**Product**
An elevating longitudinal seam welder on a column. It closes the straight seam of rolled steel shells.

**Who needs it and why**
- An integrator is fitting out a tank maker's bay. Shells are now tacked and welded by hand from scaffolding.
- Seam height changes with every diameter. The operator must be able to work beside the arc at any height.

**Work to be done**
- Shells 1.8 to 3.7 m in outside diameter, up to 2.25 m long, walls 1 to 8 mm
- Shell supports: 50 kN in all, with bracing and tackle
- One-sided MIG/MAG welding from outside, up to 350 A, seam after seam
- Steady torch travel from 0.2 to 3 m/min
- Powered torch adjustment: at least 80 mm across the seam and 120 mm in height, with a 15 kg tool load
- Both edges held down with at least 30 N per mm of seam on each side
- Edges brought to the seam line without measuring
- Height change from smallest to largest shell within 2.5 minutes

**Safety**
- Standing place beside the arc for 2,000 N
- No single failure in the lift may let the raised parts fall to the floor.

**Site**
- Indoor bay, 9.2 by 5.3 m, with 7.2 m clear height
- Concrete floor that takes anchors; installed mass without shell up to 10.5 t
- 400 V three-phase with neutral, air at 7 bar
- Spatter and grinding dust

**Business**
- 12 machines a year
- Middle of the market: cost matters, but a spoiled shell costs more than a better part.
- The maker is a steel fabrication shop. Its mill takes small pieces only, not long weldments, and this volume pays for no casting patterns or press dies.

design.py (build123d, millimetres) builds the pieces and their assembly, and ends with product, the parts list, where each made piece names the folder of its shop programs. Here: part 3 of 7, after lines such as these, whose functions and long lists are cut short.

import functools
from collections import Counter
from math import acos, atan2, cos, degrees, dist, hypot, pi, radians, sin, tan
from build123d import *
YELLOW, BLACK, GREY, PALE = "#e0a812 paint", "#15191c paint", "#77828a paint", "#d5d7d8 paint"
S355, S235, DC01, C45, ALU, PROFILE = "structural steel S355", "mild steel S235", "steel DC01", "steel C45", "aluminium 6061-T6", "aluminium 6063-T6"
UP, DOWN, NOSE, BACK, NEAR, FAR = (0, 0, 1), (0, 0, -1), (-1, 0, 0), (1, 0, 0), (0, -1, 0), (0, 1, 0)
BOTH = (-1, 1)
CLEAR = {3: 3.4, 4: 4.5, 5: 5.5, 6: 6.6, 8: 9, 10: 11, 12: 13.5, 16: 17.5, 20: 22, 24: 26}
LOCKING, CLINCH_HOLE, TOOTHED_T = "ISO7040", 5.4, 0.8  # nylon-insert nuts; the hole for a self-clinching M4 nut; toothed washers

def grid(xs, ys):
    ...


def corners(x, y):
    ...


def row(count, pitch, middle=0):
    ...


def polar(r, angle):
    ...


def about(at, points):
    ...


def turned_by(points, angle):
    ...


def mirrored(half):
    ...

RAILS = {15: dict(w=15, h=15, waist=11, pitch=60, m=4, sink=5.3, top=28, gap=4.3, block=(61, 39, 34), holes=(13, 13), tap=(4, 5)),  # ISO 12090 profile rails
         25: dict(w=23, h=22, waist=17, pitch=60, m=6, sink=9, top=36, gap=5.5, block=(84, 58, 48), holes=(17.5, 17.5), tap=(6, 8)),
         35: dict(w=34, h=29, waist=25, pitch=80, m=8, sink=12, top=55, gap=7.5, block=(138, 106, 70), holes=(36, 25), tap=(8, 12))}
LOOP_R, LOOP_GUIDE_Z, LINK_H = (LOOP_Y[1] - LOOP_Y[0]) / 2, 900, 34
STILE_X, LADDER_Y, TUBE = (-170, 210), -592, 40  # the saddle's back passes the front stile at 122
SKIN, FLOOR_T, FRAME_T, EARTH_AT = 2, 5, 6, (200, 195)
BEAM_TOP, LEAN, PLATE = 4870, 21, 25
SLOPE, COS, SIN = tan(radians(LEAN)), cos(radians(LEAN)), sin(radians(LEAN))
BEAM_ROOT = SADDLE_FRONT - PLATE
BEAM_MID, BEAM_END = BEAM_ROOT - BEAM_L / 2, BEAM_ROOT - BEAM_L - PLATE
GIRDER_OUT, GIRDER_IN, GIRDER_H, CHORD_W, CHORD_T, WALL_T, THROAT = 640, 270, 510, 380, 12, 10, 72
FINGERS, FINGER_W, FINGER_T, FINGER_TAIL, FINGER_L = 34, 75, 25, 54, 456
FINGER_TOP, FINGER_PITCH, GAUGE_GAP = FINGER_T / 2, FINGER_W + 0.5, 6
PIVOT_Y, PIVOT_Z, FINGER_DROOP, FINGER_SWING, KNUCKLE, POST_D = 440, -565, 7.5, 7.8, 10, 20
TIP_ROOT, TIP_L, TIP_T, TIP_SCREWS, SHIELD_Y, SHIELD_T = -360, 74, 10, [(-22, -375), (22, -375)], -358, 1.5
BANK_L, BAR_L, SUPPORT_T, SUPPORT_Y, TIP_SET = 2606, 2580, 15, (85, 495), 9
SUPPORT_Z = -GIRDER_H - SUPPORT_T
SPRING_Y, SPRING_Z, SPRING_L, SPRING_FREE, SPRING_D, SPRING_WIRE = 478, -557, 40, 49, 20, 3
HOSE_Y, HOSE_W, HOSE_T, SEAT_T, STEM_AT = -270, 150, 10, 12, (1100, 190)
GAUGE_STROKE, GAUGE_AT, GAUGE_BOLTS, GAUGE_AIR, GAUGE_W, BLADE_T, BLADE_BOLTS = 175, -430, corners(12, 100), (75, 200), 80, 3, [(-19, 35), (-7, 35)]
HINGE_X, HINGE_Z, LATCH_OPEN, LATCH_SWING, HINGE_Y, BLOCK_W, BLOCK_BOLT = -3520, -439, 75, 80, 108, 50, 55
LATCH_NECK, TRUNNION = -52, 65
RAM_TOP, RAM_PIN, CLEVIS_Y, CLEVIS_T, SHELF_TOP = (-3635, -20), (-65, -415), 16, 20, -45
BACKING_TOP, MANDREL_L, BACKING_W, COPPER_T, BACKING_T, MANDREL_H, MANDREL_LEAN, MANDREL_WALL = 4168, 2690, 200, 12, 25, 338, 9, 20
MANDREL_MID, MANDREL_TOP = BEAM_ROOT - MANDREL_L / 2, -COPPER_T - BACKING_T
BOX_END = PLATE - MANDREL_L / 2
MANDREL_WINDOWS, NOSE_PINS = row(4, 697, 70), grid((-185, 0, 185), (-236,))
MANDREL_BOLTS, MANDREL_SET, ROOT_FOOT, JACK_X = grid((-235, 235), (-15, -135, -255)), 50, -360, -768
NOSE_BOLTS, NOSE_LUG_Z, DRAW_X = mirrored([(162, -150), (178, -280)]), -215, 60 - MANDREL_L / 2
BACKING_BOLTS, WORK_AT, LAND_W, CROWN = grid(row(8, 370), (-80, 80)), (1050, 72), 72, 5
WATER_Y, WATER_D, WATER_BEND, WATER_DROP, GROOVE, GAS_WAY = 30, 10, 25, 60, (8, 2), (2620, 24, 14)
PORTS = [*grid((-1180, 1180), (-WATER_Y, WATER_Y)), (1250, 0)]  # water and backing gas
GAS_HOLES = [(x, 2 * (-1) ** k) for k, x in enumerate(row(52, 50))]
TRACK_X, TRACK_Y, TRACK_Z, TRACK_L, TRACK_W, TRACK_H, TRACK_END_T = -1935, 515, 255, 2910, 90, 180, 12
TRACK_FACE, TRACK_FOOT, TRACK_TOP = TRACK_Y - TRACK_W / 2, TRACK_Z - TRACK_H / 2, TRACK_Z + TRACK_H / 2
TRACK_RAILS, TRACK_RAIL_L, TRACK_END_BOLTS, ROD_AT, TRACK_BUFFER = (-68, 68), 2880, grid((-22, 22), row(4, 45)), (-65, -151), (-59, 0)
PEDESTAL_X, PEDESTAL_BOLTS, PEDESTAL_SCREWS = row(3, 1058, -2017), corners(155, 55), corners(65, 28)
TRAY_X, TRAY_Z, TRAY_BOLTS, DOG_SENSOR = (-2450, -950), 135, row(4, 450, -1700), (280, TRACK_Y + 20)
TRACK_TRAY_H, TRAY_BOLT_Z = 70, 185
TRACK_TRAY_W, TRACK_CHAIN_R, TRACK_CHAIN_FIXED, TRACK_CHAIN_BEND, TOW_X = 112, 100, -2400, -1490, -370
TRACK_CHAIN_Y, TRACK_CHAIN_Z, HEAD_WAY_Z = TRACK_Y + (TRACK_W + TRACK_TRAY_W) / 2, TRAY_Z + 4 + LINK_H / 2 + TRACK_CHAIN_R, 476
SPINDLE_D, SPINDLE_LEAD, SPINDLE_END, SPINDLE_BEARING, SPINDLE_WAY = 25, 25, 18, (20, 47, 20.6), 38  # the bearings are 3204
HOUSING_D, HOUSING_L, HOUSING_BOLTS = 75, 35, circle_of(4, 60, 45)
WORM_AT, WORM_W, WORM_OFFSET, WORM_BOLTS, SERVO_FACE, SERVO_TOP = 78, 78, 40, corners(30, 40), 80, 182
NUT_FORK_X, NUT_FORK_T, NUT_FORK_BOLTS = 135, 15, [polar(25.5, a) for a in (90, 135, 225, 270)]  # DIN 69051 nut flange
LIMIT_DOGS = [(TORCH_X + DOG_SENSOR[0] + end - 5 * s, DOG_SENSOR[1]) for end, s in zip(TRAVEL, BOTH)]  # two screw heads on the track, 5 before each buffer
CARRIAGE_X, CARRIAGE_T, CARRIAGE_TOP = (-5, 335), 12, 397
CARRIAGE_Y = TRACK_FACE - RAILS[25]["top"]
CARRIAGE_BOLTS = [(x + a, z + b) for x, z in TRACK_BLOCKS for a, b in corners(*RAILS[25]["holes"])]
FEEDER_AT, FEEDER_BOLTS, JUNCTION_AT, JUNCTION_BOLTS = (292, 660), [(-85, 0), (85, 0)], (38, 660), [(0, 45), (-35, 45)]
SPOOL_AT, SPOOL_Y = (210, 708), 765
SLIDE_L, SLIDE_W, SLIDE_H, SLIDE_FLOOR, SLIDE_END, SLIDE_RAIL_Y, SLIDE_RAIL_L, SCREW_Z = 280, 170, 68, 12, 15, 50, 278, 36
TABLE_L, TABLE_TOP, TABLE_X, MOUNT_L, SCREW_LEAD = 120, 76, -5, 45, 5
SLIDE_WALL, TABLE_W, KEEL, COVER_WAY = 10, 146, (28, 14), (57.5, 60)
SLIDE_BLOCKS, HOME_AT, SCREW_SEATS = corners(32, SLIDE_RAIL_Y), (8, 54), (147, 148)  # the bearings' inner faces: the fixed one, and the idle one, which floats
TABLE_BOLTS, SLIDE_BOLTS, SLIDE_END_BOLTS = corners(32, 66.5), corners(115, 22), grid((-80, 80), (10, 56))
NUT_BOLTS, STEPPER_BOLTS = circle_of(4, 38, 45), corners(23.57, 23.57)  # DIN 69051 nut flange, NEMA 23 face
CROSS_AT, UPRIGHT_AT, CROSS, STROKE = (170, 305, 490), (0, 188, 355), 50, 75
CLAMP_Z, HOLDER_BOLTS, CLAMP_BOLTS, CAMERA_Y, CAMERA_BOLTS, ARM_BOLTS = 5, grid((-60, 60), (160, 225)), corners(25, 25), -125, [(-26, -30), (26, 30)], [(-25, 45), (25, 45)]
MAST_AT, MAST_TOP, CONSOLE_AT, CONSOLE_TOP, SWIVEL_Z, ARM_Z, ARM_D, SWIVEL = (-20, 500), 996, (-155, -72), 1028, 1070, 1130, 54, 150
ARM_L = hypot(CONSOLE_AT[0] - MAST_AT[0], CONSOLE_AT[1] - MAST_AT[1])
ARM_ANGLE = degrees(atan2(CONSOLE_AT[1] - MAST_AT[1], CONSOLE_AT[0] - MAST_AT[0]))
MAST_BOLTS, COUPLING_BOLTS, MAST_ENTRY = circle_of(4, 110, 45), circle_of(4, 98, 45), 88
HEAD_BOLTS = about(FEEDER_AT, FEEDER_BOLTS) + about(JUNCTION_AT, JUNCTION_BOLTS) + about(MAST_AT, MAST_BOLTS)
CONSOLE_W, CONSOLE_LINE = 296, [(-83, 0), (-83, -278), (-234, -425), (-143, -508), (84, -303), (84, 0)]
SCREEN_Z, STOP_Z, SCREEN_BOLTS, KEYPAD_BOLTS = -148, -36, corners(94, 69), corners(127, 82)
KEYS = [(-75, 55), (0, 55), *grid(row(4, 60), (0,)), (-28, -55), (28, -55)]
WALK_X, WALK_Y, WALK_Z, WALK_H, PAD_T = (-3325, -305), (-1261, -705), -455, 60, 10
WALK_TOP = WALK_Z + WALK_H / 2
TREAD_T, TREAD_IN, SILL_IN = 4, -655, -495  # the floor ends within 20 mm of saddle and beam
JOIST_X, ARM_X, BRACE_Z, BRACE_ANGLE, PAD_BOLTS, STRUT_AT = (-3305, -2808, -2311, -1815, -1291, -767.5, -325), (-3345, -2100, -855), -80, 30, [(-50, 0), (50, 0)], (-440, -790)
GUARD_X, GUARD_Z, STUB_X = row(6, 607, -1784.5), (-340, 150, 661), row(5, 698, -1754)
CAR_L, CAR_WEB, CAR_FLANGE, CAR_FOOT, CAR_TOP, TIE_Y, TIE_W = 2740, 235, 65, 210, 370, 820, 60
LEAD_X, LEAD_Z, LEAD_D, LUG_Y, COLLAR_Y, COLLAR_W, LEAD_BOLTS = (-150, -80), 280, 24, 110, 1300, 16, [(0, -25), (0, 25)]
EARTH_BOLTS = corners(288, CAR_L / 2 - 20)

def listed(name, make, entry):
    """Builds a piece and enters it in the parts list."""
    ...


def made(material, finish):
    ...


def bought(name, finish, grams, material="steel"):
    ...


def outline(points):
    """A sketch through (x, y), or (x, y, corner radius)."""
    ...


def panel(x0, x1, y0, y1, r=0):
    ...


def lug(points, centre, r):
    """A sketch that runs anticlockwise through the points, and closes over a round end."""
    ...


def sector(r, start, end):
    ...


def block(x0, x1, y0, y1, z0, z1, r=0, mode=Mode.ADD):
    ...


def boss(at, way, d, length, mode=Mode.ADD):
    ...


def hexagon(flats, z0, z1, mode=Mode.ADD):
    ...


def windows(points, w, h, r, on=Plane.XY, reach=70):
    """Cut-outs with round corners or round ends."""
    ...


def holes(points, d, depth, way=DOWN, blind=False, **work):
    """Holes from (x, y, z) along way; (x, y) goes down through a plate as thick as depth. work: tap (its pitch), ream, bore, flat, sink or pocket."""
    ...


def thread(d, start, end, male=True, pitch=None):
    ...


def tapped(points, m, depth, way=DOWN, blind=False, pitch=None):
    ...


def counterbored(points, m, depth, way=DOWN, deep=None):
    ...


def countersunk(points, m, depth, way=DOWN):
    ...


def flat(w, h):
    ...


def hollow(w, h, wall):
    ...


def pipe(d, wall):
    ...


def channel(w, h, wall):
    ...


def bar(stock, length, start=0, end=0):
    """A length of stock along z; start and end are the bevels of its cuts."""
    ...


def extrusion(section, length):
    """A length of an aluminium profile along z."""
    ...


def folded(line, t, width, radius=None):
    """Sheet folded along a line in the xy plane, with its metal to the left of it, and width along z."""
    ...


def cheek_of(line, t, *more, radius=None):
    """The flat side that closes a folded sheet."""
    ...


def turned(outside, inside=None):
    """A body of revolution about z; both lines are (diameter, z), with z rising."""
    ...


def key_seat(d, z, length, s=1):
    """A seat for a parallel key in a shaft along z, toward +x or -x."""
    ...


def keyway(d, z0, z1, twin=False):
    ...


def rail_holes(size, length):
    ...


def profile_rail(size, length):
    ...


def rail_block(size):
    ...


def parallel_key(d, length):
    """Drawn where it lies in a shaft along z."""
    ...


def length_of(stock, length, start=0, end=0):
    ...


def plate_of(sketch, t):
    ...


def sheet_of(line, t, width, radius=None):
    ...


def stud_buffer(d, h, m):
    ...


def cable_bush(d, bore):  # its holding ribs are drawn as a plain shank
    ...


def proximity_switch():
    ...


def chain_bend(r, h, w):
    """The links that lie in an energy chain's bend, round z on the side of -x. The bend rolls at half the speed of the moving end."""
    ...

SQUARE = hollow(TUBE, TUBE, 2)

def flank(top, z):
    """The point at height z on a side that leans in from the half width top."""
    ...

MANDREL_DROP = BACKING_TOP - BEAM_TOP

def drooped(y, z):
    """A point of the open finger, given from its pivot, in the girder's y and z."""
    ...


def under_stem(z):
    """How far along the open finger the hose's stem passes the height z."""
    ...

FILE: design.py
@made("stainless steel 430", "steel")
def make_hose_shield():  # rides on its finger, and screens the swollen hose from arc and spatter
    with BuildPart() as p:
        folded([(SHIELD_Y - 27, FINGER_TOP), (SHIELD_Y, FINGER_TOP), (SHIELD_Y, FINGER_TOP + 60)], SHIELD_T, FINGER_W)
        holes([(y, FINGER_TOP, x + FINGER_W / 2) for x, y in TIP_SCREWS], CLEAR[5], SHIELD_T, FAR)
    return p.part


@made("spring steel", "steel")
def make_finger_spring():
    with BuildPart() as p:
        boss((0, 0, 0), UP, SPRING_D, SPRING_L)
        Hole(SPRING_D / 2 - SPRING_WIRE)
    return p.part


@made(S355, BLACK)
def make_hose_seat():
    with BuildPart() as p:
        bar(flat(HOSE_W + 10, SEAT_T), BANK_L)
        holes([(under_stem(FINGER_TOP + HOSE_T + SEAT_T / 2) - HOSE_Y, SEAT_T / 2, STEM_AT[0] + BANK_L / 2)], 16, SEAT_T, NEAR)
    return p.part


@made(S355, BLACK)
def make_seat_rib():
    low = [drooped(HOSE_Y + s * (HOSE_W / 2 - 5), FINGER_TOP + HOSE_T + SEAT_T) for s in BOTH]
    return plate_of(outline([*low, (low[1][0], SUPPORT_Z), (low[0][0], SUPPORT_Z)]), 10)


HOSE = "lay-flat clamping hose actuator, bore 100, 2580 long, 8 bar, with clamped ends and air stem"


def hose_wall(keep):
    with BuildSketch(Plane.YZ) as s:
        with Locations(Location(drooped(HOSE_Y, FINGER_TOP + HOSE_T / 2), FINGER_DROOP)):
            SlotOverall(HOSE_W, HOSE_T)
            SlotOverall(HOSE_W - 6, HOSE_T - 6, mode=Mode.SUBTRACT)
            Rectangle(HOSE_W, HOSE_T, align=(Align.CENTER, keep), mode=Mode.INTERSECT)
    extrude(s.sketch, BAR_L / 2, both=True)
    with BuildSketch(*[Plane.YZ.offset(s * (BAR_L / 2 - 10)) for s in BOTH]) as ends:
        with Locations(Location(drooped(HOSE_Y, FINGER_TOP + HOSE_T / 2), FINGER_DROOP)):
            Rectangle(HOSE_W - 5, 2.5, align=(Align.CENTER, keep))
    extrude(ends.sketch, 10, both=True)


@bought(HOSE, "black rubber", 1600, "rubber")
def make_hose_back():
    with BuildPart() as p:
        hose_wall(Align.MIN)
        boss((*STEM_AT, SUPPORT_Z + 50), DOWN, 12, 102)
        boss((*STEM_AT, SUPPORT_Z + 50), DOWN, 7, 105, Mode.SUBTRACT)
        thread(12, (*STEM_AT, SUPPORT_Z + 50), (*STEM_AT, SUPPORT_Z + 10))
    return p.part


@bought(HOSE, "black rubber", 1500, "rubber")
def make_hose_face():  # the hose is one and swells; its lower half is drawn as a piece that swings down on the fingers
    with BuildPart() as p:
        hose_wall(Align.MAX)
    return p.part


# ---------------------------------------------------------------- latch, drawn shut about its hinge
@made(S355, YELLOW)
def make_latch_plate():
    with BuildPart() as p:
        extrude(outline(mirrored([(245, -550, 30), (245, -310, 20), (70, -215, 40), (70, LATCH_NECK)])), PLATE)
        holes([(y, z + MANDREL_DROP - HINGE_Z + 1) for y, z in NOSE_PINS], 46, PLATE)  # 2 mm clear under the pins, for a mandrel that sags under the shell
    return p.part


@made(S355, YELLOW)
def make_latch_rib():
    with BuildPart() as p:
        extrude(lug([(0, -455), (0, LATCH_NECK), (PLATE, LATCH_NECK), (PLATE, 0), (-48, 0), (-48, -110)], RAM_PIN, 40), CLEVIS_T, dir=UP)
        boss((0, 0, 0), UP, 96, CLEVIS_T)
        holes([(0, 0)], TRUNNION + 0.4, CLEVIS_T)
        holes([RAM_PIN], 20, CLEVIS_T, ream=True)
    return p.part


@made(S355, YELLOW)
def make_latch_trunnion():
    shoulder = HINGE_Y - 3.3
    with BuildPart() as p:
        turned([(38, -147), (39.95, -146), (39.95, -shoulder), (TRUNNION - 2, -shoulder), (TRUNNION, 1 - shoulder), (TRUNNION, shoulder - 1), (TRUNNION - 2, shoulder), (39.95, shoulder), (39.95, 146), (38, 147)])
    return p.part


HINGE_REACH = BEAM_END - HINGE_X


@made(S355, BLACK)
def make_hinge_block():
    foot = HINGE_REACH - 30
    with BuildPart() as p:
        extrude(lug([(foot, -36), (foot, -75), (HINGE_REACH, -75), (HINGE_REACH, 75), (foot, 75), (foot, 36)], (0, 0), 36), BLOCK_W, dir=UP)
        holes([(0, 0)], 46, BLOCK_W, bore=True)
        holes([(HINGE_REACH, s * BLOCK_BOLT, BLOCK_W / 2) for s in BOTH], CLEAR[20], 30, NOSE)
    return p.part


@bought("flanged bronze bush 40 x 46 x 40", "bronze", 160, "bronze")
def make_hinge_bush():
    with BuildPart() as p:
        turned([(56, -3), (56, 0), (46.06, 0), (46.06, 39), (45, 40)], [(40, -3), (40, 40)])
    return p.part


@made(S355, YELLOW)
def make_ram_shelf():
    return plate_of(outline([(0, -270), (0, 270), (-20, 270), (-95, 60), (-95, -60), (-20, -270)]), 15)


@made(S355, YELLOW)
def make_ram_ear():
    back, foot = BEAM_END - RAM_TOP[0], SHELF_TOP - RAM_TOP[1]
    with BuildPart() as p:
        extrude(lug([(back - 100, foot), (back, foot), (back, foot + 17)], (0, 0), 42), CLEVIS_T, dir=UP)
        holes([(0, 0)], 20, CLEVIS_T, ream=True)
    return p.part


RAM = "round air cylinder 63 x 320, eye ends, pilot check valves, two reed switches, 1870 N at 6 bar"


@bought(RAM, BLACK, 3300, "aluminium")
def make_latch_cylinder():
    with BuildPart() as p:
        turned([(84, 52), (100, 60), (100, 140), (72, 146), (72, 380), (76, 382), (76, 440), (50, 452)], [(0, 52), (0, 65), (63, 65), (63, 425), (20.1, 425), (20.1, 452)])
        block(-22, 22, -15.5, 15.5, 0, 52)
        boss((0, -15.5, 0), FAR, 44, 31)
        holes([(0, -15.5, 0)], 20.05, 31, FAR)
    return p.part


@bought(RAM, "blackened steel", 1600)
def make_latch_rod():
    with BuildPart() as p:
        turned([(62.9, -455), (62.9, -415), (20, -415), (20, -48), (30, -48), (30, -12)])
        boss((0, -15.5, 0), FAR, 44, 31)
        holes([(0, -15.5, 0)], 20.05, 31, FAR)
    return p.part


# ---------------------------------------------------------------- mandrel
@made(S355, BLACK)
def make_mandrel_root():
    with BuildPart() as p:
        extrude(panel(-290, 290, ROOT_FOOT, 40, 25), PLATE)
        windows(about((0, -MANDREL_SET / 2), MANDREL_BOLTS), CLEAR[24], CLEAR[24] + MANDREL_SET, CLEAR[24] / 2)
        windows([(0, -195)], 130, 120, 30)
    return p.part


@made(S355, BLACK)
def make_mandrel_top():
    with BuildPart() as p:
        half = [(BOX_END, 118), (MANDREL_L / 2 - 220, 118, 100), (MANDREL_L / 2 - 25, 205, 20), (MANDREL_L / 2, 205)]  # flares out to the upper root bolts
        extrude(outline([*half, *[(x, -y, *r) for x, y, *r in half[::-1]]]), PLATE)
        tapped(BACKING_BOLTS, 8, PLATE)
        holes([*PORTS, WORK_AT], 28, PLATE)
    return p.part


@made(S355, BLACK)
def make_mandrel_floor():
    with BuildPart() as p:
        extrude(panel(BOX_END, MANDREL_L / 2, -160, 160), PLATE)
        holes([(DRAW_X, 0)], CLEAR[24], PLATE)  # the nose's draw bolt
        windows([(x, 0) for x, y in PORTS if y > 0], 50, 130, 25)
    return p.part


@made(S355, BLACK)
def make_mandrel_side():
    lean = radians(MANDREL_LEAN)
    high = (MANDREL_H + MANDREL_TOP - 2 * PLATE - MANDREL_WALL * sin(lean)) / cos(lean)
    with BuildPart() as p:
        extrude(panel(BOX_END, MANDREL_L / 2, -high / 2, high / 2), MANDREL_WALL)
        windows(grid(MANDREL_WINDOWS, (-12,)), 370, 146, 60)
    return p.part


@made(S355, BLACK)
def make_mandrel_nose():  # the draw bolt lowers it by as much as the mandrel is raised, so that its pins stay in line with the latch
    with BuildPart() as p:
        extrude(outline(mirrored([(160, -352, 20), (225, -305, 40), (255, -215, 60), (128, MANDREL_TOP, 8)])), PLATE)
        holes(NOSE_PINS, 40.4, PLATE)
        tapped(NOSE_BOLTS, 16, PLATE)
    return p.part


@made(S355, BLACK)
def make_nose_flange():
    with BuildPart() as p:
        extrude(outline(mirrored([(205, -352, 25), (205, -150, 30), (124, MANDREL_TOP, 8)])), PLATE)
        windows(about((0, -MANDREL_SET / 2), NOSE_BOLTS), 18, 18 + MANDREL_SET + 4, 9)
        windows([(0, NOSE_LUG_Z - MANDREL_SET / 2)], 110, 90 + MANDREL_SET, 10)
    return p.part


@made(S355, BLACK)
def make_nose_lug():  # the latch's pull goes through it into the draw bolt
    reach = DRAW_X + MANDREL_L / 2
    with BuildPart() as p:
        bar(flat(80, 60), reach + 30)
        tapped([(0, 30, reach)], 24, 60, NEAR)
    return p.part


@made(S355, BLACK)
def make_nose_pin():
    with BuildPart() as p:
        turned([(38, 0), (40, 1), (40, 60), (30, 72)])
    return p.part


WATER_RUN = PORTS[2][0] - PORTS[0][0]
WATER_SLOTS, WATER_SLOT = grid(row(2, WATER_RUN - WATER_BEND), (-WATER_Y, WATER_Y)), (WATER_BEND + WATER_D + 0.6, WATER_D + 2)


@made(ALU, "aluminium")
def make_backing_bar():
    with BuildPart() as p:
        extrude(panel(-MANDREL_L / 2, MANDREL_L / 2, -BACKING_W / 2, BACKING_W / 2), BACKING_T)
        top = Plane.XY.offset(BACKING_T)
        windows([(0, 0)], *GAS_WAY[:2], GAS_WAY[1] / 2, top, GAS_WAY[2])  # over five times the section of all the gas holes
        windows(grid((0,), (-WATER_Y, WATER_Y)), WATER_RUN + WATER_D, WATER_D, WATER_D / 2, top, WATER_D)
        windows(WATER_SLOTS, *WATER_SLOT, WATER_SLOT[1] / 2)
        holes(BACKING_BOLTS, CLEAR[8], BACKING_T)
        tapped([WORK_AT], 12, BACKING_T)
        tapped([(*PORTS[-1], 0)], 10, BACKING_T - GAS_WAY[2], UP, pitch=1)
    return p.part


@made("copper", "copper")
def make_cooling_tube():  # the insert presses it into its groove
    with BuildPart() as p:
        with BuildLine(Plane.XZ) as way:
            FilletPolyline((0, -WATER_DROP), (0, 0), (WATER_RUN, 0), (WATER_RUN, -WATER_DROP), radius=WATER_BEND)
        with BuildSketch(Plane.XY.offset(-WATER_DROP)):
            Circle(WATER_D / 2)
            Circle(WATER_D / 2 - 1, mode=Mode.SUBTRACT)
        sweep(path=way.line)
    return p.part


@made("copper", "#d9a03c copper")
def make_backing_insert():
    with BuildPart() as p:
        extrude(panel(-MANDREL_L / 2, MANDREL_L / 2, -BACKING_W / 2, BACKING_W / 2), COPPER_T)
        block(-MANDREL_L / 2, MANDREL_L / 2, -GROOVE[0] / 2, GROOVE[0] / 2, COPPER_T - GROOVE[1], COPPER_T, mode=Mode.SUBTRACT)
        for s in BOTH:  # lowered shoulders: a curved shell lies on the middle land, so the fingers need not flatten and drag its edges
            block(-MANDREL_L / 2, MANDREL_L / 2, s * LAND_W / 2, s * BACKING_W / 2, COPPER_T - CROWN, COPPER_T, mode=Mode.SUBTRACT)
        holes([(x, y, COPPER_T - GROOVE[1]) for x, y in GAS_HOLES], 1.2, COPPER_T - GROOVE[1])
        countersunk(BACKING_BOLTS, 8, COPPER_T - CROWN)
    return p.part


@bought("brass adapter, 10 mm solder socket to push-in end with O-ring for 8 mm tube", "brass", 25, "brass")
def make_water_union():
    with BuildPart() as p:
        turned([(17, -16), (17, 22)], [(WATER_D + 0.1, -16), (WATER_D + 0.1, 0), (7, 0), (7, 6), (8, 6), (8, 22)])
    return p.part


@bought("push-in fitting M10 x 1 with O-ring, for 8 mm tube", "nickel", 18, "brass")
def make_backing_fitting():
    with BuildPart() as p:
        turned([(10, -7), (10, 0), (14, 0), (14, 22)], [(6, -7), (6, 6), (8, 6), (8, 22)])
        thread(10, (0, 0, 0), (0, 0, -7), pitch=1)
    return p.part


@bought("brass terminal pillar M12, 500 A, with the screw for a cable lug", "brass", 110, "brass")
def make_work_terminal():  # takes the welding current straight from the backing bar
    with BuildPart() as p:
        turned([(12, -13), (12, 52)])
        hexagon(19, 0, 40)
        hexagon(18, 45, 52)
        thread(12, (0, 0, 0), (0, 0, -13))
    return p.part


GAUGE_RAM = "guided air cylinder 20 x 175, double-acting, 190 N at 6 bar"


@bought(GAUGE_RAM, "aluminium", 1400, "aluminium")
def make_gauge_cylinder():  # lies on the trough's far wall
    with BuildPart() as p:
        block(-GAUGE_W / 2 + 1, GAUGE_W / 2 - 1, 0, 240, 0, 36)
        holes([(x, 0, 18) for x in row(3, 25)], 12.05, 230, FAR)
        holes(about((0, 120), GAUGE_BOLTS), CLEAR[5], 36)
    return p.part


@bought(GAUGE_RAM, "chrome", 700)
def make_gauge_rod():
    with BuildPart() as p:
        block(-GAUGE_W / 2, GAUGE_W / 2, -26, 0, 10, 40)
        for x in row(3, 25):
            boss((x, 0, 18), FAR, 12, 228)
        tapped([(-GAUGE_W / 2, y, z) for y, z in BLADE_BOLTS], 4, 10, BACK)
    return p.part


def on_blade(along, off):
    """A point of the gauge's slide, along and off the wall, as seen from the seam with the gauge down."""
    run = GAUGE_AT - GAUGE_STROKE + along
    return GIRDER_IN + run * SIN - off * COS, run * COS + off * SIN - MANDREL_DROP


@made("wear steel 450 HB", "oiled steel")
def make_gauge_blade():  # its toe stands in the backing's groove, the upright edge on the seam line for the near sheet to butt on
    shift = round(MANDREL_SET * SLOPE)
    with BuildPart() as p:
        extrude(outline([(0, -1.5), (3.3, -1.5), (7, 8), (7, 50, 10), on_blade(-45, 9), on_blade(8, 9), on_blade(-2, 42), on_blade(-28, 42), (0, 90)]), BLADE_T)
        windows(about((shift / 2, 0), [on_blade(*bolt) for bolt in BLADE_BOLTS]), CLEAR[4] + shift, CLEAR[4], CLEAR[4] / 2)  # set to the mandrel's height
    return p.part


# ---------------------------------------------------------------- track
@made(S235, BLACK)
def make_pedestal_foot():
    with BuildPart() as p:
        extrude(panel(-180, 180, -85, 85, 10), 10)
        windows(PEDESTAL_BOLTS, 13.5, 24, 6.75)  # slots that align the track with the seam
        holes([(0, 0)], 20, 10)
        holes(PEDESTAL_SCREWS, 16, 10)  # a key passes here
    return p.part


PEDESTAL_H = TRACK_FOOT - 20


@made(S235, BLACK)
def make_pedestal_post():
    return length_of(hollow(70, 70, 5), PEDESTAL_H)


@made(S235, BLACK)
def make_pedestal_rib():
    return plate_of(outline([(0, 0), (70, 0), (70, 8), (12, 105), (0, 105)]), 10)

@made(S235, BLACK)
def make_pedestal_head():
    with BuildPart() as p:
        extrude(panel(-80, 80, -43, 43, 6), 10)
        holes(PEDESTAL_SCREWS, CLEAR[8], 10)
    return p.part


def on_track(x):
    return x - TRACK_X + TRACK_L / 2


@made(PROFILE, "#b5aea6 anodised aluminium")
def make_track():  # sawn from a catalogue 90 x 180 machine profile
    w, h = TRACK_W / 2, TRACK_H / 2
    with BuildPart() as p:
        with BuildSketch(mode=Mode.PRIVATE) as s:
            RectangleRounded(TRACK_W, TRACK_H, 3)
            for z in row(3, 45):
                add(panel(-33, 33, z - 15, z + 15, 5), mode=Mode.SUBTRACT)
            with Locations(*grid((-w, w), (-22.5, 22.5))):
                Rectangle(10, 8, mode=Mode.SUBTRACT)
        extrusion(s.sketch, TRACK_L)
        tapped([(-w, z, on_track(TRACK_X + x)) for z in TRACK_RAILS for x in rail_holes(25, TRACK_RAIL_L)], 6, 14, BACK, blind=True)
        tapped([(y - TRACK_Y, h, on_track(x)) for x, y in LIMIT_DOGS], 8, 22, NEAR, blind=True)
        tapped([(y, -h, on_track(at + x)) for at in PEDESTAL_X for x, y in PEDESTAL_SCREWS], 8, 12, FAR, blind=True)
        tapped([(w, TRAY_BOLT_Z - TRACK_Z, on_track(x)) for x in TRAY_BOLTS], 6, 18, NOSE, blind=True)
        for z, way in ((0, UP), (TRACK_L, DOWN)):
            tapped([(x, y, z) for x, y in TRACK_END_BOLTS], 8, 20, way, blind=True)
    return p.part


def track_plate(foot):
    w, h = TRACK_W / 2, TRACK_H / 2
    extrude(outline([(w, h, 6), (-w - 26, h, 6), *foot]), TRACK_END_T)
    holes(TRACK_END_BOLTS, CLEAR[8], TRACK_END_T)
    holes([ROD_AT], SPINDLE_WAY, TRACK_END_T)
    tapped(about(ROD_AT, HOUSING_BOLTS), 5, TRACK_END_T)
    tapped([TRACK_BUFFER], 6, TRACK_END_T)


@made(S235, YELLOW)
def make_track_end():
    with BuildPart() as p:
        track_plate([(-71, -100), (-106, -125, 25), (-106, -192, 38), (TRACK_W / 2, -192, 50)])
    return p.part


@made(S235, YELLOW)
def make_drive_plate():  # the track's end at the column; its wing screens the cables that rise from the saddle
    with BuildPart() as p:
        track_plate([(-71, -80), (-106, -98, 6), (-106, -205, 8), (235, -205, 8), (235, -120, 8), (TRACK_W / 2, -120, 6)])
        holes(about(ROD_AT, WORM_BOLTS), CLEAR[6], TRACK_END_T)
    return p.part


@made(S235, YELLOW)
def make_spindle_housing():  # holds a 3204's outer ring against an end plate
    with BuildPart() as p:
        bar(dict(type="round", d=HOUSING_D), HOUSING_L)
        holes([(0, 0)], SPINDLE_WAY, HOUSING_L)
        holes([(0, 0, 0)], SPINDLE_BEARING[1], SPINDLE_BEARING[2], UP, blind=True, bore=True)
        holes(HOUSING_BOLTS, CLEAR[5], HOUSING_L)
    return p.part


CARRIAGE_SCREW = "rolled ball screw 25 x 25, black chromed, 3075 long, ends machined, with flanged nut and wipers"
WORM_Z = TRACK_L + TRACK_END_T + WORM_AT


@bought(CARRIAGE_SCREW, "#15191c steel", 10500, "bearing steel")
def make_carriage_spindle():  # 150 rpm at most, and it would whirl at 400; fixed at the column end, floating at the nose; its ball track is drawn plain
    (d, _, width), end = SPINDLE_BEARING, WORM_Z + WORM_W / 2 - 4
    with BuildPart() as p:
        turned([(d - 2, -40), (d - 0.02, -39), (d - 0.02, -8), (SPINDLE_D, -8), (SPINDLE_D, TRACK_L - width), (d + 0.01, TRACK_L - width), (d + 0.01, TRACK_L - 3), (d - 1.5, TRACK_L - 3), (d - 1.5, TRACK_L - 1),
                (d, TRACK_L - 1), (d, TRACK_L + 12), (SPINDLE_END - 0.02, TRACK_L + 12), (SPINDLE_END - 0.02, end - 1), (SPINDLE_END - 2, end)])
        thread(d, (0, 0, TRACK_L - 1), (0, 0, TRACK_L + 12), pitch=1)
        key_seat(SPINDLE_END, WORM_Z, 50)
    return p.part


@bought(CARRIAGE_SCREW, "steel", 520, "bearing steel")
def make_spindle_nut():
    with BuildPart() as p:
        turned([(62, 0), (62, 10), (40, 10), (40, 69)], [(SPINDLE_D + 0.1, 0), (SPINDLE_D + 0.1, 69)])
        block(-24, 24, -35, 35, 0, 69, mode=Mode.INTERSECT)
        holes([(-y, z) for y, z in NUT_FORK_BOLTS], CLEAR[6], 10)
    return p.part


@bought("self-locking slotted bearing nut M20 x 1", "blackened steel", 25)
def make_spindle_lock_nut():
    with BuildPart() as p:
        turned([(26, 0), (32, 2), (32, 9)])
        tapped([(0, 0)], 20, 9, pitch=1)
        with PolarLocations(16, 4):
            Box(4, 4, 20, mode=Mode.SUBTRACT)
    return p.part


SERVO = "servo motor 230 V 400 W with encoder, on a worm gearbox size 40, 20:1, 19 N m, hollow shaft 18"


@bought(SERVO, "#8f989e paint", 2600, "aluminium")
def make_carriage_gearbox():
    near, far, worm = WORM_AT - WORM_W / 2, WORM_AT + WORM_W / 2, (WORM_OFFSET, -52, WORM_AT)
    with BuildPart() as p:
        block(-40, 40, -50, 50, 0, 12, 8)  # output flange
        boss((0, 0, 0), UP, 60, far)
        block(-44, 66, -44, 44, near + 8, far - 8, 14)
        for z in (near + 3, WORM_AT - 3, far - 9):  # feet and cooling ribs
            block(-50, 71, -50, 50, z, z + 6, 8)
        for y in row(3, 36):
            block(-50, 0, y - 3, y + 3, near + 3, far - 3)
        boss(worm, FAR, 52, SERVO_FACE + 52)
        extrude(Plane.XZ.offset(-SERVO_FACE) * Pos(WORM_OFFSET, WORM_AT) * panel(-42, 42, -42, 42, 6), 10)  # motor flange
        boss((0, 0, 0), UP, SPINDLE_WAY, near, Mode.SUBTRACT)
        boss((0, 0, 0), UP, 30.1, far, Mode.SUBTRACT)
        boss((0, 0, WORM_AT - 10.1), UP, 60.1, 20.2, Mode.SUBTRACT)
        tapped([(x, y, 0) for x, y in WORM_BOLTS], 6, 12, UP)
    return p.part


@bought(SERVO, "#c3c7ca paint", 1300, "aluminium")
def make_carriage_servo():
    high = SERVO_TOP - SERVO_FACE
    with BuildPart() as p:
        block(-31, 31, -31, 31, 0, 8, 4)
        block(-30, 30, -30, 30, 8, high - 22, 7)
        block(-31, 31, -31, 31, high - 22, high, 4)  # encoder cover
        boss((0, 0, high - 40), FAR, 22, 45)  # keyed socket
    return p.part


@bought(SERVO, "steel", 450)
def make_worm_wheel():  # on its hollow shaft; the teeth are not drawn
    half = WORM_W / 2
    with BuildPart() as p:
        turned([(30, -half), (30, -10), (60, -10), (60, 10), (30, 10), (30, half)], [(SPINDLE_END, -half), (SPINDLE_END, half)])
        keyway(SPINDLE_END, -half, half)
    return p.part


@bought("round-ended feather key 6 x 6 x 50", "steel", 14)
def make_spindle_key():
    return parallel_key(SPINDLE_END, 50)


def clamp_collar(d):
    with BuildPart() as p:
        turned([(43, 0), (45, 1), (45, COLLAR_W - 1), (43, COLLAR_W)], [(d, 0), (d, COLLAR_W)])
        block(0, 25, -0.75, 0.75, 0, COLLAR_W, mode=Mode.SUBTRACT)
        boss((17.5, -8, COLLAR_W / 2), FAR, 6, 16)
    return p.part


@bought("rubber buffer 20 x 10 with M6 stud", "black rubber", 10, "rubber")
def make_track_buffer():
    return stud_buffer(20, 10, 6)


TRACK_GUIDE = "profile rail and carriage 25, standard, 2880 long, 26.5 kN"


@bought(TRACK_GUIDE, "ground steel", 9250, "bearing steel")
def make_track_rail():
    return profile_rail(25, TRACK_RAIL_L)


@bought(TRACK_GUIDE, "ground steel", 510, "bearing steel")
def make_track_block():
    return rail_block(25)


@made(PROFILE, "aluminium")
def make_track_tray():  # the carriage's energy chain lies in it
    with BuildPart() as p:
        bar(channel(TRACK_TRAY_W, TRACK_TRAY_H, 4), TRAY_X[1] - TRAY_X[0])
        holes([(TRACK_TRAY_W / 2, TRAY_BOLT_Z - TRAY_Z, x - TRAY_X[0]) for x in TRAY_BOLTS], 20, 4, NOSE)  # screw and key pass here
        countersunk([(4 - TRACK_TRAY_W / 2, TRAY_BOLT_Z - TRAY_Z, x - TRAY_X[0]) for x in TRAY_BOLTS], 6, 4, NOSE)
    return p.part


@bought("energy chain 34 x 102, bend radius 100, 1745 long", "#14171a plastic", 1900, "PA6")
def make_track_chain():
    return chain_bend(TRACK_CHAIN_R, LINK_H, 3 * LINK_H)


# ---------------------------------------------------------------- carriage
@made(S235, YELLOW)
def make_carriage_plate():
    with BuildPart() as p:
        extrude(outline([(CARRIAGE_X[0], CARRIAGE_TOP - CARRIAGE_T), (CARRIAGE_X[0], 150, 20), (NUT_FORK_X + NUT_FORK_T, 150), (NUT_FORK_X + NUT_FORK_T, 95), (200, 95, 15), (240, 150), (CARRIAGE_X[1], 150, 20),
                         (CARRIAGE_X[1], CARRIAGE_TOP - CARRIAGE_T)]), CARRIAGE_T)
        counterbored(CARRIAGE_BOLTS, 6, CARRIAGE_T, deep=3)
    return p.part


@functools.cache
def make_track_sensor(name="Track sensor"):  # the carriage's dogs and the floor rail's cams pass one at 2 mm, the edge of each slide's table at 1 mm
    return listed(name, proximity_switch, {"bought": "inductive proximity switch M12 x 1, 4 mm range, 24 V, with plug", "finish": "nickel", "grams": 30, "material": "brass"})


@made(S235, YELLOW)
def make_carriage_rib():  # its ends meet the buffers
    return length_of(flat(30, 20), CARRIAGE_X[1] - CARRIAGE_X[0])


@made(S235, YELLOW)
def make_carriage_top():
    with BuildPart() as p:
        extrude(panel(-130, FEEDER_AT[0] + 105, CARRIAGE_Y - CARRIAGE_T, SPOOL_Y + 25, 10), CARRIAGE_T)
        tapped([DOG_SENSOR], 12, CARRIAGE_T, pitch=1)
        tapped(HEAD_BOLTS, 6, CARRIAGE_T)
    return p.part


@made(S235, YELLOW)
def make_nut_fork():  # goes over the spindle from the front; the ball nut's flange is screwed to it
    top, half = 150 - TRACK_Z - ROD_AT[1], SPINDLE_D / 2 + 2
    with BuildPart() as p:
        extrude(outline([(26, top), (-40, top), (-40, -38, 20), (26, -38, 8)]), NUT_FORK_T)
        windows([(20, 0)], 40 + 2 * half, 2 * half, half)
        tapped(NUT_FORK_BOLTS, 6, NUT_FORK_T)
    return p.part


TOW_H = CARRIAGE_TOP - CARRIAGE_T - TRACK_CHAIN_Z - TRACK_CHAIN_R - LINK_H / 2


@made(S235, YELLOW)
def make_tow_arm():  # holds the moving end of the carriage's energy chain
    return length_of(flat(20, TOW_H), 300)


@made(S235, YELLOW)
def make_carriage_arm():
    face, (_, y, z) = CARRIAGE_Y - CARRIAGE_T, CROSS_AT
    with BuildPart() as p:
        extrude(outline([(y - 190, z + 85, 10), (y - 190, z - 85, 10), (face - 20, 215), (face, 215), (face, CARRIAGE_TOP), (570, CARRIAGE_TOP), (y + 165, z + 85, 10)]), CARRIAGE_T)
        tapped(about((y, z), SLIDE_BOLTS), 6, CARRIAGE_T)
    return p.part


@made(S235, YELLOW)
def make_chain_bracket():
    with BuildPart() as p:
        extrude(outline(mirrored([(100, 0), (100, 145, 8)])), 6)
        windows(grid((-62, 62), (65,)), 40, 90, 20)
    return p.part


@made(S235, BLACK)
def make_spool_stand():
    with BuildPart() as p:
        extrude(lug([(-70, CARRIAGE_TOP - SPOOL_AT[1]), (70, CARRIAGE_TOP - SPOOL_AT[1])], (0, 0), 40), 10, dir=UP)
        holes([(0, 0)], CLEAR[12], 10)
    return p.part


@bought("wire spool 300 in its cover, on a braked 50 mm hub, with 15 kg of wire", "#202426 plastic", 17000, "PP")
def make_wire_spool():
    with BuildPart() as p:
        turned([(50, 0), (50, 12), (290, 12), (306, 20), (306, 104), (290, 112), (80, 116), (70, 128)])
        tapped([(0, 0, 0)], 12, 25, UP)
    return p.part


@bought("four-roll wire feeder 42 V 100 W on an insulating foot", "dark grey paint", 4800, "aluminium")
def make_wire_feeder():
    with BuildPart() as p:
        block(-95, 95, -40, 40, 0, 8, 6)
        block(-72, 72, -50, 20, 8, 125, 8)
        boss((0, 20, 65), FAR, 80, 75)
        holes(FEEDER_BOLTS, CLEAR[6], 8)
    return p.part


@bought("fieldbus junction box 24 V with keyed M12 sockets", "#1d6a73 plastic", 700, "PC")
def make_junction_box():
    with BuildPart() as p:
        block(-46, 46, -30, 55, 0, 8, 4)
        block(-46, 46, -30, 30, 8, 160, 6)
        holes(JUNCTION_BOLTS, CLEAR[6], 8)
    return p.part


# ---------------------------------------------------------------- cross slide and torch slide: two alike, their insides
@made(ALU, "#70757c anodised aluminium")
def make_slide_body():
    w, along = SLIDE_W / 2, lambda points: [(y, SLIDE_FLOOR, x + SLIDE_L / 2) for x, y in points]
    with BuildPart() as p:
        extrude(outline(mirrored([(w, 0), (w, SLIDE_H), (w - SLIDE_WALL, SLIDE_H), (w - SLIDE_WALL, SLIDE_FLOOR)])), SLIDE_L, dir=UP)
        tapped(along(grid(rail_holes(15, SLIDE_RAIL_L), (-SLIDE_RAIL_Y, SLIDE_RAIL_Y))), 4, SLIDE_FLOOR, NEAR)
        countersunk(along(SLIDE_BOLTS), 6, SLIDE_FLOOR, NEAR)
        tapped([(-w, HOME_AT[1], HOME_AT[0] + SLIDE_L / 2)], 12, SLIDE_WALL, BACK, pitch=1)
        for z, way in ((0, UP), (SLIDE_L, DOWN)):
            tapped([(x, y, z) for x, y in SLIDE_END_BOLTS], 5, 13, way, blind=True)
    return p.part


SLIDE_COVER_BOLTS = corners(SLIDE_L / 2 + SLIDE_END / 2, 45)


@made(ALU, "#70757c anodised aluminium")
def make_slide_end():
    with BuildPart() as p:
        extrude(panel(-SLIDE_W / 2, SLIDE_W / 2, 0, SLIDE_H, 2), SLIDE_END)
        holes([(0, SCREW_Z)], 22, SLIDE_END)
        holes([(0, SCREW_Z, SLIDE_END)], 28, 8, blind=True, bore=True)  # H7 seat of a 6001 bearing
        holes(SLIDE_END_BOLTS, CLEAR[5], SLIDE_END)
        tapped(about((0, SCREW_Z), STEPPER_BOLTS), 4, SLIDE_END)
        tapped([(y, SLIDE_H, SLIDE_END / 2) for x, y in SLIDE_COVER_BOLTS if x > 0], 4, 9, NEAR, blind=True)
    return p.part


@made("aluminium 5052-H32", "#70757c anodised aluminium")
def make_slide_cover():
    with BuildPart() as p:
        extrude(panel(-SLIDE_L / 2 - SLIDE_END, SLIDE_L / 2 + SLIDE_END, -56.5, 56.5, 3), SKIN)
        holes(SLIDE_COVER_BOLTS, CLEAR[4], SKIN)
    return p.part


BLOCK_TOP = SLIDE_FLOOR + RAILS[15]["top"]
SLIDE_BLOCK_BOLTS = [b for at in SLIDE_BLOCKS for b in about(at, corners(*RAILS[15]["holes"]))]


@made(ALU, "aluminium")
def make_slide_table():
    along = lambda points, z: [(y, z, x - TABLE_X + TABLE_L / 2) for x, y in points]
    with BuildPart() as p:
        extrude(outline(mirrored([KEEL, (KEEL[0], BLOCK_TOP), (TABLE_W / 2, BLOCK_TOP), (TABLE_W / 2, TABLE_TOP), (COVER_WAY[0], TABLE_TOP), COVER_WAY])), TABLE_L, dir=UP)
        holes([(0, SCREW_Z)], 28.5, TABLE_L, flat=True)
        tapped([(x, y + SCREW_Z, TABLE_L) for x, y in NUT_BOLTS], 5, 12, blind=True)
        counterbored(along(SLIDE_BLOCK_BOLTS, TABLE_TOP), 4, TABLE_TOP - BLOCK_TOP, NEAR, deep=TABLE_TOP - BLOCK_TOP - 12)
        tapped(along(TABLE_BOLTS, TABLE_TOP), 6, 15, NEAR, blind=True)
    return p.part


SLIDE_GUIDE, BALL_SCREW = "profile rail and carriage 15, standard, 278 long, 11.4 kN", "ball screw and nut 16 x 5, thread 295 long, 13.5 kN"
STEPPER = "closed-loop stepper motor NEMA 23, 24 V 3 A, 1.2 N m, with driver, encoder and brake"


@bought(SLIDE_GUIDE, "ground steel", 350, "bearing steel")
def make_slide_rail():
    return profile_rail(15, SLIDE_RAIL_L)


@bought(SLIDE_GUIDE, "ground steel", 180, "bearing steel")
def make_slide_block():
    return rail_block(15)


@bought(BALL_SCREW, "bright steel", 460, "bearing steel")
def make_ball_screw():
    (fast, idle), seat = SCREW_SEATS, 12.005  # 12 k5
    with BuildPart() as p:
        turned([(11, -idle - 9), (seat, -idle - 8), (seat, -idle), (16, -idle), (16, fast), (seat, fast), (seat, fast + 7), (12, fast + 7), (12, fast + 17), (10, fast + 17), (10, fast + 30)])
        thread(12, (0, 0, fast + 7), (0, 0, fast + 17), pitch=1)
    return p.part


@bought("bearing lock nut M12 x 1, self-locking", "blackened steel", 14)
def make_screw_lock_nut():  # draws the fixed bearing's inner ring against the screw's shoulder
    with BuildPart() as p:
        hexagon(19, 1, 8)
        boss((0, 0, 0), UP, 16, 1)
        tapped([(0, 0)], 12, 8, pitch=1)
    return p.part


@bought(BALL_SCREW, "grey steel", 220, "bearing steel")
def make_ball_nut():
    with BuildPart() as p:
        turned([(28, -40), (28, 0), (48, 0), (48, 10)], [(16.1, -40), (16.1, 10)])
        block(-30, 30, -20, 20, -40, 10, mode=Mode.INTERSECT)
        counterbored(NUT_BOLTS, 5, 10, deep=5.5)
    return p.part


@bought("slit clamp coupling 25 x 30, bores 10 and 8, with screws", "aluminium", 35, "aluminium")
def make_slide_coupling():
    with BuildPart() as p:
        turned([(25, 0), (25, 30)], [(10, 0), (10, 15), (8, 15), (8, 30)])
        for z in (0, 21):
            block(0, 13, -0.5, 0.5, z, z + 9, mode=Mode.SUBTRACT)
            boss((8.5, -4, z + 4.5), FAR, 3, 8)
    return p.part


@made(ALU, "#70757c anodised aluminium")
def make_motor_mount():
    with BuildPart() as p:
        bar(flat(60, 60), MOUNT_L)
        holes([(0, 0, MOUNT_L)], 38.5, MOUNT_L - 5, blind=True, bore=True)  # takes the NEMA 23 pilot; its floor shuts the fixed bearing's outer ring in
        holes([(0, 0)], 24, MOUNT_L)
        holes(STEPPER_BOLTS, CLEAR[4], MOUNT_L)
        holes([(0, 30, 24)], 25, 18, NEAR)  # a key reaches the coupling here
    return p.part


@bought(STEPPER, "#55566a paint", 1500, "aluminium")
def make_slide_motor():
    with BuildPart() as p:
        block(-28.5, 28.5, -28.5, 28.5, 0, 5, 4)
        extrude(outline(mirrored([(18, -28.5), (18, -18), (28.5, -18), (28.5, 18), (18, 18), (18, 28.5)])), 125)
        boss((0, 0, 0), DOWN, 38.1, 1.6)
        boss((0, 0, -2), UP, 8.1, 42, Mode.SUBTRACT)
        holes(STEPPER_BOLTS, CLEAR[4], 5)
    return p.part


@bought(STEPPER, "steel", 25)
def make_slide_motor_shaft():
    with BuildPart() as p:
        turned([(7, -22), (8, -21.5), (8, 40)])
    return p.part


KNEE_X, KNEE_TOP, KNEE_BACK = CROSS_AT[0] - TABLE_TOP, 540, 550
TOOL_Y = UPRIGHT_AT[1] - TABLE_TOP


@made(S235, YELLOW)
def make_knee_side():  # reaches back over the cross slide and its coupling, as a spatter guard
    with BuildPart() as p:
        near, back, low, high = UPRIGHT_AT[1] + CARRIAGE_T, CROSS_AT[1] + 60, CROSS_AT[2] - 85, CROSS_AT[2] + 80
        extrude(outline([(near, 300), (back, low, 10), (KNEE_BACK, low, 10), (KNEE_BACK, KNEE_TOP, 10), (back + 20, KNEE_TOP, 10), (back - 10, high, 10), (near + 55, high, 10), (near + 25, KNEE_TOP, 10), (near, KNEE_TOP)]), CARRIAGE_T)
        holes(about(CROSS_AT[1:], TABLE_BOLTS), CLEAR[6], CARRIAGE_T)
    return p.part


@made(S235, YELLOW)
def make_knee_front():
    with BuildPart() as p:
        extrude(outline([(KNEE_X, 60, 8), (KNEE_X, KNEE_TOP, 8), (-150, KNEE_TOP, 8), (-150, 168, 20), (-108, 140, 20), (-98, 17, 15), (-20, 17, 15), (20, 60, 15)]), CARRIAGE_T)
        tapped([(y, UPRIGHT_AT[2] + x) for x, y in SLIDE_BOLTS], 6, CARRIAGE_T)
    return p.part


@made(ALU, "#70757c anodised aluminium")
def make_tool_plate():
    with BuildPart() as p:
        half, top = SLIDE_W / 2, UPRIGHT_AT[2] + 132
        extrude(outline([(half, 135, 4), (half, top, 4), (-half, top, 4), (-half, 50, 8), (40, 50, 4), (40, 135, 6)]), CARRIAGE_T)
        holes([(y, UPRIGHT_AT[2] + x) for x, y in TABLE_BOLTS], CLEAR[6], CARRIAGE_T)
        tapped(HOLDER_BOLTS, 6, CARRIAGE_T)
    return p.part


@made(ALU, "#15191c anodised aluminium")
def make_torch_plate():
    with BuildPart() as p:
        half = 78  # the lower corner toward the column is cut away, to pass the beam's flange
        extrude(outline([(40, CLAMP_Z - 40, 4), (40, 130, 10), (half, 130, 4), (half, 245, 4), (-half, 245, 4), (-half, 50, 4), (-40, 50, 10), (-40, CLAMP_Z - 40, 4)]), 20)
        holes(HOLDER_BOLTS + about((0, CLAMP_Z), CLAMP_BOLTS), CLEAR[6], 20)
    return p.part


CLAMP_BACK = TOOL_Y - CARRIAGE_T - 20


@made(ALU, "aluminium")
def make_torch_holder():
    with BuildPart() as p:
        bar(flat(80, 80), CLAMP_BACK + 40)
        holes([(0, 40, CLAMP_BACK)], 38, 80, NEAR, flat=True)
        tapped([(-40, y, CLAMP_BACK) for y in (-20, 20)], 8, 23, BACK)
        tapped([(x, y, 0) for x, y in CLAMP_BOLTS], 6, 13, UP, blind=True)
        tapped([(x, -40, CLAMP_BACK - y) for x, y in ARM_BOLTS], 6, 13, FAR, blind=True)
    return p.part


TORCH, TORCH_TIP = "water-cooled MIG/MAG machine torch 500 A, insulated barrel 38", BACKING_TOP - BEAM_TOP + STROKE + 15


@bought(TORCH, "black plastic", 1900, "brass")
def make_torch():
    with BuildPart() as p:
        turned([(22, 70), (22, 190), (37.9, 205), (37.9, 690), (26, 705)])
    return p.part


@bought(TORCH, "copper", 120, "copper")
def make_torch_nozzle():
    with BuildPart() as p:
        turned([(16, 0), (19, 20), (19, 70)], [(13, 0), (16, 20), (16, 50), (0, 50), (0, 70)])
        boss((0, 0, 2), UP, 7, 48)  # contact tip
    return p.part


@made(ALU, "#15191c anodised aluminium")
def make_camera_arm():
    with BuildPart() as p:
        extrude(panel(-38, 38, CAMERA_Y - 45, 60, 6), 10)
        holes([(0, 0)], 42, 10)
        holes([(0, CAMERA_Y)], 48, 10)  # the lens looks down through it
        holes(ARM_BOLTS + about((0, CAMERA_Y), CAMERA_BOLTS), CLEAR[6], 10)
    return p.part


@bought("weld seam camera 24 V 6 W", BLACK, 900, "aluminium")
def make_seam_camera():
    with BuildPart() as p:
        block(-36, 36, -42, 42, 0, 180, 6)
        boss((0, -2, 4), (0, *polar(1, 12 - 90)), 36, 30)  # the lens, aimed at the wire's end 600 mm below
        tapped([(x, y, 0) for x, y in CAMERA_BOLTS], 6, 13, UP)
    return p.part


# ---------------------------------------------------------------- console and its arm
@made(S235, BLACK)
def make_mast():
    with BuildPart() as p:
        bar(pipe(ARM_D, 4), MAST_TOP - CARRIAGE_TOP - 16)
        holes([(0, ARM_D / 2, MAST_ENTRY - 8)], 16, 8, NEAR)
    return p.part


@bought("rubber cable grommet 16", "black rubber", 1.5, "rubber")
def make_mast_grommet():
    return cable_bush(16, 11)


def mast_flange():
    boss((0, 0, 0), UP, 128, 8)
    holes([(0, 0)], 40, 8)


@made(S235, BLACK)
def make_mast_foot():
    with BuildPart() as p:
        mast_flange()
        holes(MAST_BOLTS, CLEAR[6], 8)
    return p.part


@made(S235, BLACK)
def make_mast_head():
    with BuildPart() as p:
        mast_flange()
        tapped(MAST_BOLTS, 6, 8)
    return p.part


@made(S235, BLACK)
def make_mast_rib():
    return plate_of(outline([(ARM_D / 2, 0), (58, 0), (58, 5), (ARM_D / 2 + 5, 50), (ARM_D / 2, 50)]), 5)


SWIVEL_UNIT = "support arm swivel elbow for 54 tube, with friction brake and stops"
ELBOW_SLANT = Plane((-15.5, 0, ARM_Z - SWIVEL_Z + 15.5), x_dir=(1, 0, 1), z_dir=(-1, 0, 1))


def swivel_base(flange, body, high, bolts):
    with BuildPart() as p:
        turned([(flange, 0), (flange, 8), (body, 8), (body, high - 18), (body - 3, high - 16), (body, high - 14), (body, high - 6), (body - 8, high)],
               [(40, 0), (40, high - 30), (68.1, high - 30), (68.1, high - 22), (60.1, high - 22), (60.1, high)])
        extrude(Pos(0, 0, high - 30) * sector(39, -SWIVEL - 10, SWIVEL + 10), 8, dir=UP, mode=Mode.SUBTRACT)  # the way of the stop lug
        holes(bolts, CLEAR[6], 8)
    return p.part


@bought(SWIVEL_UNIT, PALE, 900, "aluminium")
def make_mast_swivel():
    return swivel_base(128, 96, SWIVEL_Z - MAST_TOP, MAST_BOLTS)


@bought(SWIVEL_UNIT, PALE, 500, "aluminium")
def make_console_swivel():
    return swivel_base(110, 86, SWIVEL_Z - CONSOLE_TOP, COUPLING_BOLTS)


@bought(SWIVEL_UNIT, PALE, 800, "aluminium")
def make_arm_elbow():
    rise = ARM_Z - SWIVEL_Z
    with BuildPart() as p:
        extrude(Plane.XZ * outline([(-36, 0), (36, 0), (36, rise - 36), (65, rise - 36), (65, rise + 36), (5, rise + 36), (-36, rise - 5)]), 35, both=True)
        fillet([e for e in p.edges() if abs(e.center().Y) > 34 and e.center().Z > 0 and (e.center().X < 0 or e.center().Z > rise + 30)], 18)
        turned([(68, -30), (68, -22), (60, -22), (60, 0)])
        extrude(Pos(0, 0, -30) * outline([(0, 0), polar(38.5, -10), polar(38.5, 10)]), 8)
        boss((0, 0, -30), UP, 40, rise + 35, Mode.SUBTRACT)
        boss((0, 0, rise), BACK, 36, 30, Mode.SUBTRACT)
        boss((25, 0, rise), BACK, ARM_D + 0.2, 40, Mode.SUBTRACT)
        tapped([(45, 0, rise + 36)], 8, 10)
        windows([(0, 0)], 44, 24, 12, ELBOW_SLANT, 6)
    return p.part


@bought(SWIVEL_UNIT, "#8d9296 plastic", 7, "HDPE")
def make_elbow_cap():  # covers the way in for the cables
    with BuildPart() as p:
        with BuildSketch():
            SlotOverall(52, 32)
        extrude(amount=2)
        with BuildSketch():
            SlotOverall(44.06, 24.06)  # its holding ribs are drawn as a plain shank
        extrude(amount=-5)
    return p.part


@made(S235, YELLOW)
def make_console_arm():
    with BuildPart() as p:
        bar(pipe(ARM_D, 4), ARM_L - 50)
        holes([(0, ARM_D / 2, z) for z in (20, ARM_L - 70)], 8, 6, NEAR)  # the elbows' screws pin it against turning
    return p.part


KEYPAD_MID = [(a + b) / 2 for a, b in zip(*CONSOLE_LINE[1:3])]
KEYPAD_LEAN = degrees(atan2(CONSOLE_LINE[1][1] - CONSOLE_LINE[2][1], CONSOLE_LINE[1][0] - CONSOLE_LINE[2][0]))


@made(DC01, YELLOW)
def make_console_front():
    face, mid = CONSOLE_LINE[0][0], CONSOLE_W / 2
    upright = Plane((face, 0, mid), x_dir=UP, z_dir=NOSE)
    desk = Plane((*KEYPAD_MID, mid), x_dir=UP, z_dir=(*polar(1, KEYPAD_LEAN + 90), 0))
    with BuildPart() as p:
        folded([(face, -8), *CONSOLE_LINE[1:4]], SKIN, CONSOLE_W)
        windows([(0, SCREEN_Z)], 178, 128, 3, upright, 5)
        windows([(0, 0)], 236, 150, 8, desk, 5)
        holes([(face, STOP_Z, mid)], 22.3, SKIN, BACK)
        for plane, points in ((upright, about((0, SCREEN_Z), SCREEN_BOLTS)), (desk, KEYPAD_BOLTS)):
            holes([tuple(plane.from_local_coords(q)) for q in points], CLINCH_HOLE, SKIN, tuple(-plane.z_dir))
    return p.part


@made(DC01, YELLOW)
def make_console_back():
    lip, knee, top = (Vector(q) for q in CONSOLE_LINE[3:])
    start = lip + (knee - lip).normalized() * (SKIN + 0.5)
    return sheet_of([(start.X, start.Y), CONSOLE_LINE[4], (top.X, -8)], SKIN, CONSOLE_W)


@made(DC01, YELLOW)
def make_console_side():
    return plate_of(cheek_of(CONSOLE_LINE, SKIN), SKIN)


@made(S235, YELLOW)
def make_console_top():
    with BuildPart() as p:
        extrude(panel(-CONSOLE_W / 2, CONSOLE_W / 2, CONSOLE_LINE[0][0], CONSOLE_LINE[-1][0]), 8)
        holes([(0, 0)], 40, 8)
        tapped(turned_by(COUPLING_BOLTS, ARM_ANGLE), 6, 8)
    return p.part


@made(DC01, BLACK)
def make_keypad():
    with BuildPart() as p:
        extrude(panel(-135, 135, -90, 90, 5), SKIN)
        holes(KEYS, 22.3, SKIN)
        holes(KEYPAD_BOLTS, CLEAR[4], SKIN)
    return p.part


SCREEN = "touch panel 7 inch, 24 V 10 W"


@bought(SCREEN, "black plastic", 650, "PC")
def make_touch_panel():
    with BuildPart() as p:
        block(-100, 100, -75, 75, 0, 4, 5)
        block(-88, 88, -63, 63, -35, 0, 3)
        block(-74, 74, -46, 46, 2, 4, mode=Mode.SUBTRACT)
        holes(SCREEN_BOLTS, CLEAR[4], 4)
    return p.part


@bought(SCREEN, "#9a9e9c plastic", 70, "glass")
def make_touch_glass():
    return plate_of(panel(-74, 74, -46, 46), 1.5)


# ---------------------------------------------------------------- platform
JOIST = hollow(TUBE, WALK_H, 3)
WALK_W = WALK_Y[1] - WALK_Y[0]


def pad_face(z):
    return -flank(GIRDER_OUT + PAD_T / COS, z)[0]


@made(S235, BLACK)
def make_stringer():
    return length_of(JOIST, WALK_X[1] - WALK_X[0])


@made(S235, BLACK)
def make_joist():
    return length_of(JOIST, WALK_W - TUBE)


@made(S235, BLACK)
def make_front_outrigger():
    return length_of(JOIST, pad_face(WALK_Z) - WALK_Y[0] + TUBE / 2, start=LEAN)


@made(S235, BLACK)
def make_outrigger():
    return length_of(JOIST, pad_face(WALK_Z) - WALK_Y[1] - TUBE / 2, start=LEAN)


@made(S235, BLACK)
def make_platform_brace():
    return length_of(JOIST, (BRACE_Z - WALK_TOP) / sin(radians(BRACE_ANGLE)), start=LEAN - BRACE_ANGLE, end=90 - BRACE_ANGLE)


@made(S235, BLACK)
def make_platform_strut():
    with BuildPart() as p:
        bar(flat(20, 50), 30 + (WALK_TOP - WALK_H - STRUT_AT[1]) / sin(radians(BRACE_ANGLE)), end=BRACE_ANGLE - 90)
        holes([(-10, 0, 30)], CLEAR[16], 20, BACK)
    return p.part


@made(S235, BLACK)
def make_platform_pad():
    with BuildPart() as p:
        extrude(panel(-70, 70, -42, 42, 6), PAD_T)
        holes([(0, 0), *PAD_BOLTS], CLEAR[10], PAD_T)
    return p.part


TREAD_L = (WALK_X[1] - WALK_X[0]) / 2


@made(S235, BLACK)
def make_tread_plate():  # lies on both stringers and four joists, and is stitch-welded to each
    return plate_of(panel(0, TREAD_L, WALK_Y[0] - TUBE / 2, TREAD_IN, 3), TREAD_T)


@made(S235, BLACK)
def make_tread_sill():  # closes the floor up to the beam
    return plate_of(panel(ARM_X[0] - TUBE / 2, BEAM_ROOT - 10, TREAD_IN, SILL_IN, 3), TREAD_T)


@made(S235, BLACK)
def make_sill_bearer():  # carries on the line of a joist
    return length_of(flat(10, WALK_H), SILL_IN - WALK_Y[1] - TUBE / 2)


@made(S235, BLACK)
def make_guard_rail():
    return length_of(SQUARE, GUARD_X[-1] - GUARD_X[0] + TUBE)


@made(S235, BLACK)
def make_guard_post():
    return length_of(SQUARE, GUARD_Z[2] - GUARD_Z[0] - TUBE)


@made(S235, BLACK)
def make_knee_rail():
    return length_of(SQUARE, GUARD_X[1] - GUARD_X[0] - TUBE)


@made(S235, BLACK)
def make_end_rail():
    return length_of(SQUARE, WALK_W)


@made(S235, BLACK)
def make_end_knee_rail():
    return length_of(SQUARE, WALK_W / 2 - TUBE)


@made(S235, BLACK)
def make_guard_stub():
    return length_of(hollow(TUBE, TUBE, 3), GUARD_Z[0] - TUBE / 2 - WALK_TOP - TREAD_T)


# ---------------------------------------------------------------- roll cars
@made(S235, BLACK)
def make_car_beam():
    with BuildPart() as p:
        bar(channel(CAR_TOP - CAR_FOOT, CAR_FLANGE, 8), CAR_L)
        holes([((CAR_TOP - CAR_FOOT) / 2, x - CAR_WEB, y + CAR_L / 2) for x, y in EARTH_BOLTS if x > 0], CLEAR[8], 8, NOSE)
    return p.part
